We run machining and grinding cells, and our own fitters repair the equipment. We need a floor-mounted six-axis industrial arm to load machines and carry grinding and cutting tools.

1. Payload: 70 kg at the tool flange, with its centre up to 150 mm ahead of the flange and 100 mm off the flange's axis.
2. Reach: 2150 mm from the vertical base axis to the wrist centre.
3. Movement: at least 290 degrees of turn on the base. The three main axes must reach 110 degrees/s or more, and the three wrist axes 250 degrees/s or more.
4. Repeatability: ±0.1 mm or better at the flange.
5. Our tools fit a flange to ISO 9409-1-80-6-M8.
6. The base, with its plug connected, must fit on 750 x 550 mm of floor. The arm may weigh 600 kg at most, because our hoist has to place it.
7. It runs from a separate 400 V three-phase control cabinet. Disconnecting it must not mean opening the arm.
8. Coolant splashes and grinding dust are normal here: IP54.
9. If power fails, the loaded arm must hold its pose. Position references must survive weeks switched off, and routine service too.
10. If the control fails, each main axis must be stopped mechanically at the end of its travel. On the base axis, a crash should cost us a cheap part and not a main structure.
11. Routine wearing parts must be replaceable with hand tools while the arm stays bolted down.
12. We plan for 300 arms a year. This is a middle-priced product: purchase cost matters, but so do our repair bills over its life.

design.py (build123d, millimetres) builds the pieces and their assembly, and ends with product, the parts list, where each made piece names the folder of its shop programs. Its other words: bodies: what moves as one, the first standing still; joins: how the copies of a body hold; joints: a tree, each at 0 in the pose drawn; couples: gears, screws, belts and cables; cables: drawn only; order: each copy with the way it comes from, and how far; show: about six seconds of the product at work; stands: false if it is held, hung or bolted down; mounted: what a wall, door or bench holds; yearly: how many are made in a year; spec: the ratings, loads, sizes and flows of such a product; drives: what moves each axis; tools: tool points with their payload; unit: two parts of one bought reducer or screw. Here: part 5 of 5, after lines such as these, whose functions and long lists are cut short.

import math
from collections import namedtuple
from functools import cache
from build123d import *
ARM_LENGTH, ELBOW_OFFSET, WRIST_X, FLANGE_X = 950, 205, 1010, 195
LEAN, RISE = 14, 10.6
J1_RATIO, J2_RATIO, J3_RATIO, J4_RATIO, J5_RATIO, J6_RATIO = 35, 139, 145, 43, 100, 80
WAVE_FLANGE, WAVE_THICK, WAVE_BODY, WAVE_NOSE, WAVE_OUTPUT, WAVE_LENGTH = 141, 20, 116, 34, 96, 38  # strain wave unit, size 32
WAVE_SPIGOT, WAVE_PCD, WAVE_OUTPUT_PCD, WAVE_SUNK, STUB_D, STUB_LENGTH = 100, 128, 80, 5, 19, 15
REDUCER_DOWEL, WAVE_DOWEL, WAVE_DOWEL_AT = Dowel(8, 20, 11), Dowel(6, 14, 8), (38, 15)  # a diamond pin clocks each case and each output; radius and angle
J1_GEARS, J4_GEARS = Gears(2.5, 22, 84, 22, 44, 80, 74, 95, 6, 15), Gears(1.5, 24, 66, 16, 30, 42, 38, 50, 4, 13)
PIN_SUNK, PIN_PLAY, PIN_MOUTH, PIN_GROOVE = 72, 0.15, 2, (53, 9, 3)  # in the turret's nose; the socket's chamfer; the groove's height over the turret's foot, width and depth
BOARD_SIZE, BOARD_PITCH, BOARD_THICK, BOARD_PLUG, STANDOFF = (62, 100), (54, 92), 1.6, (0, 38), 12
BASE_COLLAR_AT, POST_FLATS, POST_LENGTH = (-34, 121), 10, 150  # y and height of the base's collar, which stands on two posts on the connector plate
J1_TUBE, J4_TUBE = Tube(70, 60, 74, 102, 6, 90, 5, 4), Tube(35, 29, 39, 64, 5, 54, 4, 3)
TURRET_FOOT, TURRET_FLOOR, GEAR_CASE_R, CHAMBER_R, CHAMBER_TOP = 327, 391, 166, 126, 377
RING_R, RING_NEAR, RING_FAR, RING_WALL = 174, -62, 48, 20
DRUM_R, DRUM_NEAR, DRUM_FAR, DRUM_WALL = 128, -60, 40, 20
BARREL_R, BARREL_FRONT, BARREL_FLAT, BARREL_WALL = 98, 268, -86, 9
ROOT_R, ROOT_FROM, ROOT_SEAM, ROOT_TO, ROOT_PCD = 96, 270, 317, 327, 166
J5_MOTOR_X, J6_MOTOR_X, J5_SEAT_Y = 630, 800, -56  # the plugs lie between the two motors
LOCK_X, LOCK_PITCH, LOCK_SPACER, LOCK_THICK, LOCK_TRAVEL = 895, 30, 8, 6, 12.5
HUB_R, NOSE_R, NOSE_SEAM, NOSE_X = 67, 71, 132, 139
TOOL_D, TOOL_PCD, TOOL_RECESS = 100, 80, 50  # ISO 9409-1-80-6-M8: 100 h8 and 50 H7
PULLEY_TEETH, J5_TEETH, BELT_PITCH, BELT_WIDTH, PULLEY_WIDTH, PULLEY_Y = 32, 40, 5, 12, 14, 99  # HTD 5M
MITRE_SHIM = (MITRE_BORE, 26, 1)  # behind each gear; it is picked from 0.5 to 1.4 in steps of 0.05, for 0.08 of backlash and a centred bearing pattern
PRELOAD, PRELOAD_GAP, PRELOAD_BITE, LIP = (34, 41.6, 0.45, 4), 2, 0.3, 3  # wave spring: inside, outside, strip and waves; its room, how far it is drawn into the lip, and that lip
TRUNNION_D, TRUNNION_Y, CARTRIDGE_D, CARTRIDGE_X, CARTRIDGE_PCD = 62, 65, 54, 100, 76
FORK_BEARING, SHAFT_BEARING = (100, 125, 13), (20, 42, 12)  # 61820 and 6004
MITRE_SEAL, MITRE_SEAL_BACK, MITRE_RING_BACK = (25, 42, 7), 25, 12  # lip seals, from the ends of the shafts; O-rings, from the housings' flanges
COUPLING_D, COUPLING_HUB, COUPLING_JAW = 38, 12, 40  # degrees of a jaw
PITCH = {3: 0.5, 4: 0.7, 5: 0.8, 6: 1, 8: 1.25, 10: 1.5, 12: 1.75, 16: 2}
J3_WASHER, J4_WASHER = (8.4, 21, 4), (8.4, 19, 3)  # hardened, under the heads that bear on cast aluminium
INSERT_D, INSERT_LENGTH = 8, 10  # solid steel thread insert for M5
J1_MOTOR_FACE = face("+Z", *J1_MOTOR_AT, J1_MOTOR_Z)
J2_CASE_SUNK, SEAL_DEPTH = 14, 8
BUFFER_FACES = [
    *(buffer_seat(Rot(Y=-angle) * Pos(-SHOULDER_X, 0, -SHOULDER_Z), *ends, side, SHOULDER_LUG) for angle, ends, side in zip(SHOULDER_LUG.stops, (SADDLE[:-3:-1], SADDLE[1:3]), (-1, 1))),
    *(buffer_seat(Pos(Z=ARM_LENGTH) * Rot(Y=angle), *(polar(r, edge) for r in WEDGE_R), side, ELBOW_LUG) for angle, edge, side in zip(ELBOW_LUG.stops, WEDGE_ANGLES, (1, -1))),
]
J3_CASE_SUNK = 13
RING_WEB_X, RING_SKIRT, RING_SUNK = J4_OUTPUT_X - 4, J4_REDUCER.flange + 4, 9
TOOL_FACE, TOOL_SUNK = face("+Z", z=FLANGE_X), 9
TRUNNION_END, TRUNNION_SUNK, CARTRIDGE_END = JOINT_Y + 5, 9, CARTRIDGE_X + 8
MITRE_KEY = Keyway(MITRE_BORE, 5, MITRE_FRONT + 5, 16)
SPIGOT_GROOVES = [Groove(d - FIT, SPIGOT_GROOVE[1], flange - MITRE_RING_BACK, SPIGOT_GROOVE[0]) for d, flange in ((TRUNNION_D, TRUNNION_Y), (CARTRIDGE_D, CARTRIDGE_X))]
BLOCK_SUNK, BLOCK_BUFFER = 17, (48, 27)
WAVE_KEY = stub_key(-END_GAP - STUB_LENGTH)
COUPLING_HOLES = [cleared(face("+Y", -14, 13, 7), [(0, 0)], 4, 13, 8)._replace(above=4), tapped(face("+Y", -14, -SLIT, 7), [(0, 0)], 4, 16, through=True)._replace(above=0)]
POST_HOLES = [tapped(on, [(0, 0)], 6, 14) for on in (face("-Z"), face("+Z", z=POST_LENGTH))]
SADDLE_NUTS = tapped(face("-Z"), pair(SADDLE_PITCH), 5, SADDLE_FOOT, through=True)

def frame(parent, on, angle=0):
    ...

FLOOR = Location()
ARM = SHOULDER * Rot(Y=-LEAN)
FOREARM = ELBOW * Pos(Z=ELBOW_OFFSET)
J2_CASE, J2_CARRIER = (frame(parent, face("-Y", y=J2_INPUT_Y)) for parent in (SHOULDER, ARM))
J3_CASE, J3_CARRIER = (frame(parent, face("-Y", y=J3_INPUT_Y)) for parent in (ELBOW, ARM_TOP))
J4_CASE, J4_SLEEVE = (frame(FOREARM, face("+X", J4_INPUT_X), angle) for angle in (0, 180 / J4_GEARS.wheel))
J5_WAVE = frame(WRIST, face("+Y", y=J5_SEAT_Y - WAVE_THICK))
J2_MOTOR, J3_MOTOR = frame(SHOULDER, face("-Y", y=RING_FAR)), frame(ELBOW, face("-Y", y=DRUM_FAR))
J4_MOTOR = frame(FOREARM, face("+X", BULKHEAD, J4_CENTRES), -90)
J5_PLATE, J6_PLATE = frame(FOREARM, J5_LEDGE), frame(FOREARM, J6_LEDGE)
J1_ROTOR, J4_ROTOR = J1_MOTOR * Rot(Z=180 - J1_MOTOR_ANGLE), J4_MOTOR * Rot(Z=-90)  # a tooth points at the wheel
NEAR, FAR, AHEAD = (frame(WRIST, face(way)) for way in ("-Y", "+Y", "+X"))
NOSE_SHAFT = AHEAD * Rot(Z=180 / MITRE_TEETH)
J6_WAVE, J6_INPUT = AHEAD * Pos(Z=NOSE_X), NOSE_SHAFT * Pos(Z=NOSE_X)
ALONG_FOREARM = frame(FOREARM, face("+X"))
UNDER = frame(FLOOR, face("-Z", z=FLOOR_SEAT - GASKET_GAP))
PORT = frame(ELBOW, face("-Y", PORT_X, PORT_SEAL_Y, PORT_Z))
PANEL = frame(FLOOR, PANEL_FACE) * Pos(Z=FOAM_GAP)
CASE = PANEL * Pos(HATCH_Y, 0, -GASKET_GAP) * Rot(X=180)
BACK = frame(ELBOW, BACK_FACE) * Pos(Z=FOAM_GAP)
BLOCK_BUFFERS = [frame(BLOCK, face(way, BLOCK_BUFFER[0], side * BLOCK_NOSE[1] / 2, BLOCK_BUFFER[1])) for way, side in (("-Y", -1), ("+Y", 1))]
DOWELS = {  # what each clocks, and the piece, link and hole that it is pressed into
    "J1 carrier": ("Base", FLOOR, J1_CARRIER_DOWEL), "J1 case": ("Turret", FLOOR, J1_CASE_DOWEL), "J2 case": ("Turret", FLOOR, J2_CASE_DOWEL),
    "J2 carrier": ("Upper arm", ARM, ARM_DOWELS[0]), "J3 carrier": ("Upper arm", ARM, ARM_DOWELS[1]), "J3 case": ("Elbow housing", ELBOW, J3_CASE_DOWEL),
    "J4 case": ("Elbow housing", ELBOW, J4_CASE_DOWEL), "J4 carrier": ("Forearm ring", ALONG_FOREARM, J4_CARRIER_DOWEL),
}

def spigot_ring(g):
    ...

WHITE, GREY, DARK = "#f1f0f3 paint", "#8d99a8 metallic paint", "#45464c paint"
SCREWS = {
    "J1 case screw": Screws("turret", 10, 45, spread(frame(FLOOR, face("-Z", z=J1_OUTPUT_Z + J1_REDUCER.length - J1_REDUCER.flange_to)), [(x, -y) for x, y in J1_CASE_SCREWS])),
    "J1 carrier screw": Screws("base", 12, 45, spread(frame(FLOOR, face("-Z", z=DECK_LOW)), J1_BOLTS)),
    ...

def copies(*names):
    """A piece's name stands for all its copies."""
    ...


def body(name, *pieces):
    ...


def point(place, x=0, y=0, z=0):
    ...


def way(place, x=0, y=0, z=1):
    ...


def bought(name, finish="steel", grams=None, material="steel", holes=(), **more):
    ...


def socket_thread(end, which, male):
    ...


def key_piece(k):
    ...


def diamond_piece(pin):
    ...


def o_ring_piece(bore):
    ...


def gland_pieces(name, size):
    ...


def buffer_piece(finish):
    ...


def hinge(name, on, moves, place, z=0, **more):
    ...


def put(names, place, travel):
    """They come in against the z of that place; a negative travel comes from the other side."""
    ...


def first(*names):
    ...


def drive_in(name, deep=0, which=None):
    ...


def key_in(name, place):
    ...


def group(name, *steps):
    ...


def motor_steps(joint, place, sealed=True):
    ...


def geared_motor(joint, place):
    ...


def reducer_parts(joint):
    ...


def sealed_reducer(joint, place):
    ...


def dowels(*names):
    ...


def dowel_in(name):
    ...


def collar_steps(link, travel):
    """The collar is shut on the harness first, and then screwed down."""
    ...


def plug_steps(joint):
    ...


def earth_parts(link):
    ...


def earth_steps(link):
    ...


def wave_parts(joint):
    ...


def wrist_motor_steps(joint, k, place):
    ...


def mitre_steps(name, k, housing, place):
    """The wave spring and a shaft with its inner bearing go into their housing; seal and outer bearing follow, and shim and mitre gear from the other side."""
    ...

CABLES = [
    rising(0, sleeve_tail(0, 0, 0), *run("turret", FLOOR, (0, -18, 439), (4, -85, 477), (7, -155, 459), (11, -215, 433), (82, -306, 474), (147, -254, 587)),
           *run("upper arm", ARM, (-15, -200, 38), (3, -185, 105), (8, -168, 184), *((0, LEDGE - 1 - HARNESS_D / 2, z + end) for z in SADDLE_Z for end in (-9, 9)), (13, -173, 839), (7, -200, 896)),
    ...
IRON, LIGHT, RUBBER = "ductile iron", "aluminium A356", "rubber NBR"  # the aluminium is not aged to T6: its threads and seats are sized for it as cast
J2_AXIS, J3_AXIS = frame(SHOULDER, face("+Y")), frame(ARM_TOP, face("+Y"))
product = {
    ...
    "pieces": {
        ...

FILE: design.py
        "J4 lip seal": bought("radial shaft seal 35x47x8", "black rubber", 10, RUBBER),
        "Mitre lip seal": bought("radial shaft seal {}x{}x{}".format(*MITRE_SEAL), "black rubber", 9, "rubber FKM"),
        "Trunnion O-ring": o_ring_piece(spigot_ring(SPIGOT_GROOVES[0])),
        "Cartridge O-ring": o_ring_piece(spigot_ring(SPIGOT_GROOVES[1])),
        "Bearing inner ring": {"bought": "BEARING 6004"},  # 2RS, greased for life
        "Bearing outer ring": {"bought": "BEARING 6004"},
        "Fork bearing inner ring": bought("ball bearing 61820-2RS 100x125x13", grams=140),
        "Fork bearing outer ring": bought("ball bearing 61820-2RS 100x125x13", grams=170),
        "Circlip": bought("circlip DIN 472 42x1.75", "blackened steel", material="spring steel", flexible=True),
        "Mitre gear": bought("hardened mitre gear with ground Zerol teeth, module 2, 20 teeth, bore 14 with keyway"),
        "Mitre shim": bought("shim ring {}x{}x{}".format(*MITRE_SHIM)),
        "Preload spring": bought(f"wave spring for a {SHAFT_BEARING[1]} mm bearing bore, 3 high when free, 120 N at {PRELOAD_GAP}", material="spring steel", flexible=True),
        "Coupling": bought(f"clamping hub of a backlash-free jaw coupling {COUPLING_D}x34, 12 Nm, bore {STUB_D} with keyway", "aluminium", material="aluminium", holes=COUPLING_HOLES),
        "Coupling spider": bought(f"polyurethane spider of a backlash-free jaw coupling {COUPLING_D}x34", "red plastic", material="TPU"),
        "Mitre key": key_piece(MITRE_KEY),
        "Cross shaft key": key_piece(WAVE_KEY),
        "Nose shaft key": key_piece(WAVE_KEY),
        "Mitre washer": bought("washer DIN 440 M5"),
        "Pulley washer": bought("washer DIN 440 M6"),
        "J4 pinion washer": bought("washer DIN 440 M6"),
        "J1 pinion washer": bought("washer DIN 440 M8"),
        "Plate washer": {"bought": "ISO7089 M5"},
        "Pulley lock washer": {"bought": "ISO7089 M5"},
        "Pulley lock spacer": bought(f"spacer ring 5.3x10x{LOCK_SPACER}", "zinc steel"),
        "Ring dowel": {"bought": f"ISO2338 {REDUCER_DOWEL.d}x{REDUCER_DOWEL.length}"},
        "Ring diamond pin": diamond_piece(REDUCER_DOWEL),
        "Reducer dowel": diamond_piece(REDUCER_DOWEL),
        "Wrist dowel": diamond_piece(WAVE_DOWEL),
        "J3 case washer": bought("heavy washer DIN 7349 {}x{}x{}, 300 HV".format(*J3_WASHER)),
        "J4 case washer": bought("heavy washer {}x{}x{}, 300 HV".format(*J4_WASHER)),
        "Thread insert": bought(f"self-locking solid thread insert M5 in M{INSERT_D}, {INSERT_LENGTH} long", material="stainless steel 304",
                                threads=[{"male": d > 5, "d": d, "pitch": PITCH[d], "from": [0, 0, INSERT_LENGTH], "to": [0, 0, 0]} for d in (5, INSERT_D)]),
        "Collar post": bought(f"hexagon spacer {POST_FLATS}x{POST_LENGTH}, M6 at both ends", "zinc steel", holes=POST_HOLES),
        "Post seal": bought("bonded seal washer M6, 6.7x11x1, steel with an NBR lip", "zinc steel"),
        "Standoff": {"bought": f"STANDOFF M3x{STANDOFF}"},
        "J5 belt": bought(f"toothed belt HTD {2 * (WRIST_X - J5_MOTOR_X) + (PULLEY_TEETH + J5_TEETH) // 2 * BELT_PITCH}-5M-{BELT_WIDTH}", "black rubber", 35, "rubber"),
        "J6 belt": bought(f"toothed belt HTD {2 * (WRIST_X - J6_MOTOR_X) + PULLEY_TEETH * BELT_PITCH}-5M-{BELT_WIDTH}", "black rubber", 26, "rubber"),
        "J1 buffer": buffer_piece("#9aa3ae plastic"),
        "Arm buffer": buffer_piece("#e9e8ea plastic"),
        "Saddle": bought("saddle clamp for 30 mm hose, with M5 nuts", "zinc steel", holes=[SADDLE_NUTS]),
        "Cable clip": bought("rubber-lined P-clip DIN 3016 for 29 mm", "zinc steel"),
        "J1 tube liner": bought(f"cable bushing for a {J1_TUBE.bore} mm tube", "black plastic", material="PA6"),
        "J4 tube liner": bought(f"cable bushing for a {J4_TUBE.bore} mm tube", "black plastic", material="PA6"),
        "Wrist plug": bought("keyed in-line connector M27, 26 contacts (10 A, 630 V) and earth, with cord grips", "zinc steel", 130, "zinc"),
        "Power plug": bought("keyed servo power and brake plug M15, 6 contacts, 630 V 14 A, with cord grip", DARK, 25, "zinc", threads=[socket_thread(FLOOR, 0, False)]),
        "Encoder plug": bought("keyed encoder plug M11, 8 contacts, with cord grip", DARK, 15, "zinc", threads=[socket_thread(FLOOR, 1, False)]),
        **gland_pieces("Power", 32),
        **gland_pieces("Encoder", 20),
        "Plate spacer": bought("spacer ring 6.4x9x2", "zinc steel"),
        "Elbow spacer": bought("spacer ring 4.3x6x2", "zinc steel"),
        "Earth lug": bought("earth ring terminal M6 for 4 to 6 mm2", material="copper"),
        "Earth washer": bought("serrated lock washer DIN 6798 A 6.4", "zinc steel"),
        "Battery grommet": bought("grommet for an 8 mm hole", "black rubber", material="rubber"),
        "Connector": bought("heavy-duty connector size 16B, two levers, with seal, earth and four modules: three of 3 x 40 A and 4 x 10 A, one of 42 signal contacts", "#aab6c6 paint", 650, "aluminium"),
        **{name: {"bought": f"{s.standard} M{s.size}x{s.length}", "finish": s.finish} for name, s in SCREWS.items()},
    },
    "bodies": {
        **body("base", "Base", "Floor gasket", "Floor cover", *earth_parts("base"), "Plate gasket", "Plate spacer", "Connector plate", "Connector", "Hatch gasket", "Battery hatch", "Standoff",
               "Battery board", "Battery case", "Battery grommet", "Stop block", "J1 buffer", "J1 cable tube", "J1 tube O-ring", "J1 tube liner", "Collar post", "Post seal", "Harness collar-1", "J1 harness clamp-1",
               "J1 reducer carrier", "J1 output O-ring", *dowels("J1 carrier")),
        **body("turret", "Turret", *earth_parts("turret"), "J1 reducer case", "J1 case O-ring", "J1 lip seal", "Stop pin", "J1 motor stator", "J1 motor O-ring", "J2 reducer case", "J2 case O-ring", "J2 motor stator", "J2 motor O-ring",
               "Harness collar-2", "J1 harness clamp-2", "Collar gasket", *dowels("J1 case", "J2 case")),
        **body("upper arm", "Upper arm", "J2 reducer carrier", "J2 output O-ring", "J3 reducer carrier", "J3 output O-ring", "Arm buffer", "Saddle-1", "Saddle-2", *dowels("J2 carrier", "J3 carrier")),
        **body("elbow", "Elbow housing", *earth_parts("elbow"), "J3 reducer case", "J3 case O-ring", "J3 motor stator", "J3 motor O-ring", "Port seal", "Elbow gasket", "Elbow spacer", "Elbow cover",
               "Power gland", "Power gland nut", "Encoder gland", "Encoder gland nut", "J4 lip seal", "J4 motor stator", "J4 motor O-ring", "J4 reducer case", "J4 case O-ring",
               "J3 case washer", "J4 case washer", "Cable clip", "Wrist plug", "Power plug-1", "Encoder plug-1", *dowels("J3 case", "J4 case")),
        **body("forearm", "Forearm", "Thread insert", *earth_parts("forearm"), "Forearm ring", "Ring dowel", "Ring diamond pin", "J4 cable tube", "J4 tube O-ring", "J4 harness clamp", "J4 reducer carrier", "J4 output O-ring", "Side gasket", "Side cover",
               "Motor plate", "Plate washer", "Pulley lock", "Pulley lock spacer", "Pulley lock washer", "J5 motor stator", "J6 motor stator", "J5 belt", "J6 belt", "J5 reducer case", "Fork bearing outer ring",
               "J4 tube liner", "Saddle-3", "Power plug-2", "Power plug-3", "Encoder plug-2", "Encoder plug-3", *dowels("J4 carrier")),
        **body("wrist", "Wrist body", "J5 reducer output", "Trunnion", "Fork bearing inner ring", "Nose cartridge", *(f"Bearing outer ring-{k}" for k in (1, 2, 3, 4)), "Circlip-1", "Circlip-2",
               "J6 reducer case", "J6 case O-ring", "Preload spring", "Wrist dowel-1", "Mitre lip seal", "Trunnion O-ring", "Cartridge O-ring"),
        **body("flange", "Tool flange", "J6 reducer output", "Wrist dowel-2"),
        **body("J1 input", "J1 reducer input", "J1 gear"),
        **body("J1 rotor", "J1 motor rotor", "J1 motor key", "J1 pinion", "J1 pinion washer"),
        **body("J2 rotor", "J2 motor rotor", "J2 motor key", "J2 reducer input"),
        **body("J3 rotor", "J3 motor rotor", "J3 motor key", "J3 reducer input"),
        **body("J4 input", "J4 reducer input", "J4 gear"),
        **body("J4 rotor", "J4 motor rotor", "J4 motor key", "J4 pinion", "J4 pinion washer"),
        **body("J5 input", "J5 wave generator", "J5 input key", "J5 driven pulley", "Pulley washer-3"),
        **body("J5 rotor", "J5 motor rotor", "J5 motor key", "Motor pulley-1", "Pulley flange-1", "Pulley flange-2", "Pulley washer-1"),
        **body("nose shaft", "Nose shaft", "Bearing inner ring-3", "Bearing inner ring-4", "Mitre gear-2", "Mitre shim-2", "Mitre key-2", "Mitre washer-2", "Nose shaft key", "Coupling", "Coupling spider", "J6 input key", "J6 wave generator"),
        **body("cross shaft", "Cross shaft", "Bearing inner ring-1", "Bearing inner ring-2", "Mitre gear-1", "Mitre shim-1", "Mitre key-1", "Mitre washer-1", "Cross shaft key", "Driven pulley", "Pulley washer-4"),
        **body("J6 rotor", "J6 motor rotor", "J6 motor key", "Motor pulley-2", "Pulley flange-3", "Pulley flange-4", "Pulley washer-2"),
    },
    "joins": [
        ["J1 lip seal-1", "Turret-1", "press"], ["J4 lip seal-1", "Elbow housing-1", "press"], ["Fork bearing inner ring-1", "Trunnion-1", "press"],
        ["Mitre lip seal-1", "Trunnion-1", "press"], ["Mitre lip seal-2", "Nose cartridge-1", "press"], ["Wrist dowel-1", "Wrist body-1", "press"], ["Wrist dowel-2", "Tool flange-1", "press"],
        ["Coupling-1", "Nose shaft-1", "clamp"], ["Coupling-2", "J6 wave generator-1", "clamp"],
        ["J1 harness clamp-1", "Harness collar-1", "clamp"], ["J1 harness clamp-2", "Harness collar-2", "clamp"], ["J4 harness clamp-1", "Saddle-3", "clamp"], ["Wrist plug-1", "Cable clip-2", "clamp"],
        ["J1 tube liner-1", "J1 cable tube-1", "press"], *([copy, "J4 cable tube-1", "press"] for copy in copies("J4 tube liner")),
        *([*dowels(name), f"{piece}-1", "press"] for name, (piece, *_) in DOWELS.items()),
        ["Port seal-1", "Elbow housing-1", "press"], ["Battery grommet-1", "Battery case-1", "snap"],
        ["Collar gasket-1", "Turret-1", "glue"],  # it is self-adhesive
        *([copy, "Base-1", "glue"] for copy in copies("Deck plug")),  # they stay in for good, with thread sealant
        *([f"Bearing inner ring-{k}", "Cross shaft-1" if k < 3 else "Nose shaft-1", "press"] for k in (1, 2, 3, 4)),
        ["Circlip-1", "Trunnion-1", "snap"], ["Circlip-2", "Nose cartridge-1", "snap"],
        *([copy, "Forearm ring-1", "press"] for copy in copies("Ring dowel", "Ring diamond pin")),
        *([copy, "Battery hatch-1", "press"] for copy in copies("Standoff")),
    ],
    "joints": [  # the ranges are the controller's; the buffers meet at 168 degrees of J1, with J2 145 forward or 97 back, and with J3 76 down or 155 up
        hinge("J1", "base", "turret", FLOOR, 280, range=[-165, 165]),
        hinge("J2", "turret", "upper arm", J2_AXIS, -40, range=[LEAN - 92, LEAN + 140]),
        hinge("J3", "upper arm", "elbow", J3_AXIS, -40, range=[round(RISE - LEAN + end, 1) for end in (-150, 70)]),
        hinge("J4", "elbow", "forearm", ALONG_FOREARM, BARREL_FRONT, range=[-200, 200]),
        hinge("J5", "forearm", "wrist", FAR, range=[-125, 125]),
        hinge("J6", "wrist", "flange", AHEAD, NOSE_X + WAVE_THICK, range=[-360, 360]),
        hinge("J1 input", "turret", "J1 input", FLOOR, TURRET_FOOT),
        hinge("J1 rotor", "turret", "J1 rotor", frame(FLOOR, J1_MOTOR_FACE)),
        hinge("J2 rotor", "turret", "J2 rotor", J2_AXIS, RING_FAR),
        hinge("J3 rotor", "elbow", "J3 rotor", J3_AXIS, DRUM_FAR),
        hinge("J4 input", "elbow", "J4 input", J4_CASE),
        hinge("J4 rotor", "elbow", "J4 rotor", J4_MOTOR),
        hinge("J5 input", "forearm", "J5 input", J5_WAVE),
        hinge("J5 rotor", "forearm", "J5 rotor", J5_PLATE * Rot(X=180)),
        hinge("nose shaft", "wrist", "nose shaft", AHEAD, CARTRIDGE_X - 30),
        hinge("cross shaft", "wrist", "cross shaft", FAR, TRUNNION_Y - 10),
        hinge("J6 rotor", "forearm", "J6 rotor", J6_PLATE),
    ],
    "couples": [
        {"follows": "J1 input", "drive": "J1", "ratio": J1_RATIO, "between": ["J1 reducer input-1", "J1 reducer carrier-1"], "unit": True},
        {"follows": "J1 rotor", "drive": "J1 input", "ratio": -J1_GEARS.wheel / J1_GEARS.pinion, "between": ["J1 pinion-1", "J1 gear-1"]},
        {"follows": "J2 rotor", "drive": "J2", "ratio": J2_RATIO, "between": ["J2 reducer input-1", "J2 reducer carrier-1"], "unit": True},
        {"follows": "J3 rotor", "drive": "J3", "ratio": -J3_RATIO, "between": ["J3 reducer input-1", "J3 reducer carrier-1"], "unit": True},
        {"follows": "J4 input", "drive": "J4", "ratio": -J4_RATIO, "between": ["J4 reducer input-1", "J4 reducer carrier-1"], "unit": True},
        {"follows": "J4 rotor", "drive": "J4 input", "ratio": -J4_GEARS.wheel / J4_GEARS.pinion, "between": ["J4 pinion-1", "J4 gear-1"]},
        {"follows": "J5 input", "drive": "J5", "ratio": -J5_RATIO, "between": ["J5 wave generator-1", "J5 reducer output-1"], "unit": True},
        {"follows": "J5 rotor", "drive": "J5 input", "between": ["Motor pulley-1", "J5 driven pulley-1"], "belt": "J5 belt-1"},
        {"follows": "nose shaft", "drive": "J6", "ratio": -J6_RATIO, "between": ["J6 wave generator-1", "J6 reducer output-1"], "unit": True},
        {"follows": "cross shaft", "drive": "nose shaft", "ratio": -1, "between": ["Mitre gear-1", "Mitre gear-2"]},
        {"follows": "J6 rotor", "drive": "cross shaft", "between": ["Motor pulley-2", "Driven pulley-1"], "belt": "J6 belt-1"},  # it also makes one turn for each of J5
    ],
    "drives": [
        {"joint": joint, "by": [f"{joint} motor stator-1", f"{joint} motor rotor-1"], "rated": rated, "peak": peak, "speed": speed, "brake": True, **({"with": "J5"} if joint == "J6" else {})}
        for joint, rated, peak, speed in (("J1", 1500, 3900, 130), ("J2", 3700, 9000, 129), ("J3", 1600, 3400, 124), ("J4", 300, 660, 290), ("J5", 280, 430, 285), ("J6", 140, 390, 350))
    ],
    "tools": [{"on": "Tool flange-1", "at": point(AHEAD, z=FLANGE_X), "payload_kg": 70}],
    "cables": CABLES,
    "order": [
        first("Base"), drive_in("Deck plug"), drive_in("J1 drain plug"), dowel_in("J1 carrier"),
        group("J1 reducer", first(*reducer_parts("J1")), put("J1 gear", FLOOR, 10), drive_in("J1 gear screw", 10), put("J1 case O-ring", FLOOR, 50), put("J1 output O-ring", FLOOR, -5)),
        group("turret", first("Turret"), dowel_in("J1 case"), dowel_in("J2 case"), put("J1 lip seal", FLOOR, -65), put("@J1 reducer", FLOOR, -60), drive_in("J1 case screw", 40),
              put("Stop pin", FLOOR, -PIN_SUNK - 5), drive_in("Stop pin screw", 10), drive_in("J1 grease plug"), drive_in("J2 grease plug"), *earth_steps("turret")),
        put("@turret", FLOOR, 120), drive_in("J1 carrier screw"),
        put("J1 tube O-ring", FLOOR, -5), put("J1 cable tube", FLOOR, -210), drive_in("J1 tube screw"), put("J1 tube liner", FLOOR, -12), put("Collar gasket", FLOOR, 10), *collar_steps("turret", 20),
        *earth_steps("base"), put("Floor gasket", UNDER, 12), put("Floor cover", UNDER, 12), drive_in("Floor screw"),
        group("J1 motor", *motor_steps("J1", J1_ROTOR), put("J1 pinion", J1_ROTOR, 55), put("J1 pinion washer", J1_ROTOR, 5), drive_in("J1 pinion screw")),
        group("upper arm", first("Upper arm"), dowel_in("J2 carrier"), dowel_in("J3 carrier"), sealed_reducer("J2", J2_CASE), put("@J2 reducer", J2_AXIS, 30), drive_in("J2 bolt", 26), put("J2 case O-ring", J2_AXIS, 70),
              sealed_reducer("J3", J3_CASE), put("@J3 reducer", J2_AXIS, 25), drive_in("J3 bolt", 16), put("J3 case O-ring", J2_AXIS, 70),
              *(put(f"Arm buffer-{k + 1}", frame(ARM, on), 12) for k, on in enumerate(BUFFER_FACES)), drive_in("Arm grease plug"),
              *({"put": [f"Saddle-{k + 1}"], "path": [[10 * v for v in way(ARM, 0, -1, 0)], [along * v for v in way(ARM)], [90 * v for v in way(ARM, 0, -1, 0)]]} for k, along in enumerate((-100, 100))),
              drive_in("Saddle screw")),

        put("@upper arm", J2_AXIS, -150), drive_in("J2 case screw", J2_CASE_SUNK),
        put("@J1 motor", FLOOR, 75), drive_in("J1 motor screw"),
        geared_motor("J2", J2_MOTOR), put("@J2 motor", J2_AXIS, 115), drive_in("J2 motor screw"),
        group("elbow", first("Elbow housing"), dowel_in("J3 case"), dowel_in("J4 case"), drive_in("J3 grease plug")),
        put("@elbow", J2_AXIS, 140), put("J3 case washer", J2_AXIS, J3_CASE_SUNK + 2), drive_in("J3 case screw", J3_CASE_SUNK),
        geared_motor("J3", J3_MOTOR), put("@J3 motor", J2_AXIS, 105), drive_in("J3 motor screw"),
        group("forearm",
              first("Forearm"), put("Thread insert", NEAR, INSERT_LENGTH + 2),
              group("saddle", first("Saddle-3"), put("J4 harness clamp", AHEAD, 16)),
              {"put": ["@saddle"], "path": [[far * v for v in way(FOREARM, *to)] for far, to in ((48, (0, 0, -1)), (45, (1, 0, 0)), (130, (0, -1, 0)))]}, drive_in("Forearm saddle screw"),
              group("ring", first("Forearm ring"), put("J4 tube O-ring", AHEAD, 5), put("J4 cable tube", AHEAD, 140), drive_in("J4 tube screw"), put("J4 tube liner-1", AHEAD, 12), put(["Ring dowel", "Ring diamond pin"], AHEAD, 15),
                    dowel_in("J4 carrier"), drive_in("Ring grease plug")),
              put("@ring", AHEAD, -15), drive_in("Ring screw", RING_WEB_X - ROOT_FROM + RING_SUNK),
              sealed_reducer("J4", J4_CASE), put("@J4 reducer", AHEAD, -125), drive_in("J4 bolt", 25), put("J4 gear", AHEAD, -40), drive_in("J4 gear screw"), put("J4 case O-ring", AHEAD, -65),
              group("hub", first("Coupling-1"), drive_in("Coupling screw", 8, [0])),
              group("nose", *mitre_steps("Nose", 2, "Nose cartridge", NOSE_SHAFT), put("Cartridge O-ring", AHEAD, -60), put("@hub", AHEAD, 20), put("Coupling spider", AHEAD, 12)),
              group("J6 reducer", first(*wave_parts("J6")), key_in("J6 input key", J6_INPUT), put("Coupling-2", AHEAD, -20), drive_in("Coupling screw", 8, [1]), put("J6 case O-ring", AHEAD, -30)),
              group("flange", first("Tool flange"), put("Wrist dowel-2", AHEAD, -10)),
              group("wrist", first("Wrist body"), put("Wrist dowel-1", NEAR, 10), *(drive_in("Wrist grease plug", which=[k]) for k in (0, 1)), put("@nose", AHEAD, 135), drive_in("Cartridge screw", 30),
                    put("@J6 reducer", AHEAD, 25), drive_in("J6 case screw", WAVE_SUNK), put("@flange", AHEAD, 10), drive_in("Tool flange screw", TOOL_SUNK)),
              put("@wrist", AHEAD, 160),
              group("J5 reducer", first(*wave_parts("J5")), key_in("J5 input key", J5_WAVE)), put("@J5 reducer", NEAR, 45), drive_in("J5 case screw", WAVE_SUNK),
              group("trunnion", *mitre_steps("Cross", 1, "Trunnion", FAR), put(["Fork bearing inner ring", "Fork bearing outer ring"], FAR, -75), put("Trunnion O-ring", FAR, -45)),
              put("@trunnion", FAR, 75), drive_in("J5 output screw", TRUNNION_SUNK), put("Driven pulley", FAR, 20), put("Pulley washer-4", FAR, 10), drive_in("Cross pulley screw", 6),
              put("J5 driven pulley", NEAR, 20), put("Pulley washer-3", NEAR, 10), drive_in("J5 input screw", 6),
              *earth_steps("forearm"), *wrist_motor_steps("J5", 1, J5_PLATE), *wrist_motor_steps("J6", 2, J6_PLATE), *plug_steps("J5"), *plug_steps("J6")),
        put("@forearm", AHEAD, 85), put("J4 case washer", AHEAD, -10), drive_in("J4 case screw"), put("J4 lip seal", AHEAD, -15), put("J4 tube liner-2", AHEAD, -12),
        drive_in("J4 grease plug"), *earth_steps("elbow"),
        group("J4 motor", *motor_steps("J4", J4_ROTOR), put("J4 pinion", J4_ROTOR, 35), put("J4 pinion washer", J4_ROTOR, 5), drive_in("J4 pinion screw")),
        put("@J4 motor", AHEAD, -260), drive_in("J4 motor screw"), *plug_steps("J4"),
        group("wrist plug", first("Cable clip-2"), put("Wrist plug", AHEAD, 35)), put("@wrist plug", AHEAD, -130), put("Cable clip-1", AHEAD, -170), *(drive_in("Clip screw", which=[k]) for k in (0, 1)),
        *(step for k, side, place in ((1, "Near", NEAR), (2, "Far", FAR)) for step in (put(f"Side gasket-{k}", place, 30), put(f"Side cover-{k}", place, 30), drive_in(f"{side} cover screw", 5))),
        put("Port seal", PORT, 25), put("Elbow gasket", BACK, 5), put("Elbow spacer", BACK, 5),
        group("elbow cover", first("Elbow cover"), put(["Power gland", "Encoder gland"], BACK, 10), put(["Power gland nut", "Encoder gland nut"], BACK, -8)),
        put("@elbow cover", BACK, 10), drive_in("Elbow cover screw"),
        put("Stop block", FLOOR, 10), drive_in("Stop block screw", BLOCK_SUNK), *(put(f"J1 buffer-{k + 1}", place, 12) for k, place in enumerate(BLOCK_BUFFERS)),
        group("battery case", first("Battery case"), put("Battery grommet", CASE, 8)),
        group("plate", first("Connector plate"), put("Hatch gasket-2", CASE, 5), put("@battery case", CASE, 5), drive_in("Battery case screw"), put("Collar post", CASE, 5), put("Post seal", PANEL, 5), drive_in("Post screw"),
              put("Connector", PANEL, 25), drive_in("Connector screw"), *collar_steps("base", 20)),  # in front of the base, with the harness drawn out to it; the connector is wired before the collar is shut
        put("Plate gasket", PANEL, 5), put("Plate spacer", PANEL, 5), put("@plate", PANEL, POST_LENGTH + 25), drive_in("Plate screw"),
        group("hatch", first("Battery hatch"), put("Standoff", PANEL, 15), put("Battery board", PANEL, -5), drive_in("Board screw")),
        put("Hatch gasket-1", PANEL, 5), put("@hatch", PANEL, 40), drive_in("Hatch screw"),
    ],
    "show": [
        {"move": {"J1": -50, "J2": 60, "J3": -5, "J5": 45}, "seconds": 1.5},
        {"move": {"J2": 25, "J3": -10, "J5": 85, "J6": 180}, "seconds": 1},
        {"move": {"J1": 60, "J4": 110, "J5": -50, "J6": -180}, "seconds": 1.5},
        {"move": {"J2": 65, "J3": 0, "J4": 0, "J5": 35}, "seconds": 1},
        {"move": {"J1": 0, "J2": 0, "J3": 0, "J5": 0, "J6": 0}, "seconds": 1.5},
    ],
    "stands": False,
    "mounted": ["Base-1"],
    "spec": {"grams": 540000, "volts": 400, "ip": 54, "mates": [["Tool flange-1", f"PCD {TOOL_PCD}"]]},
}
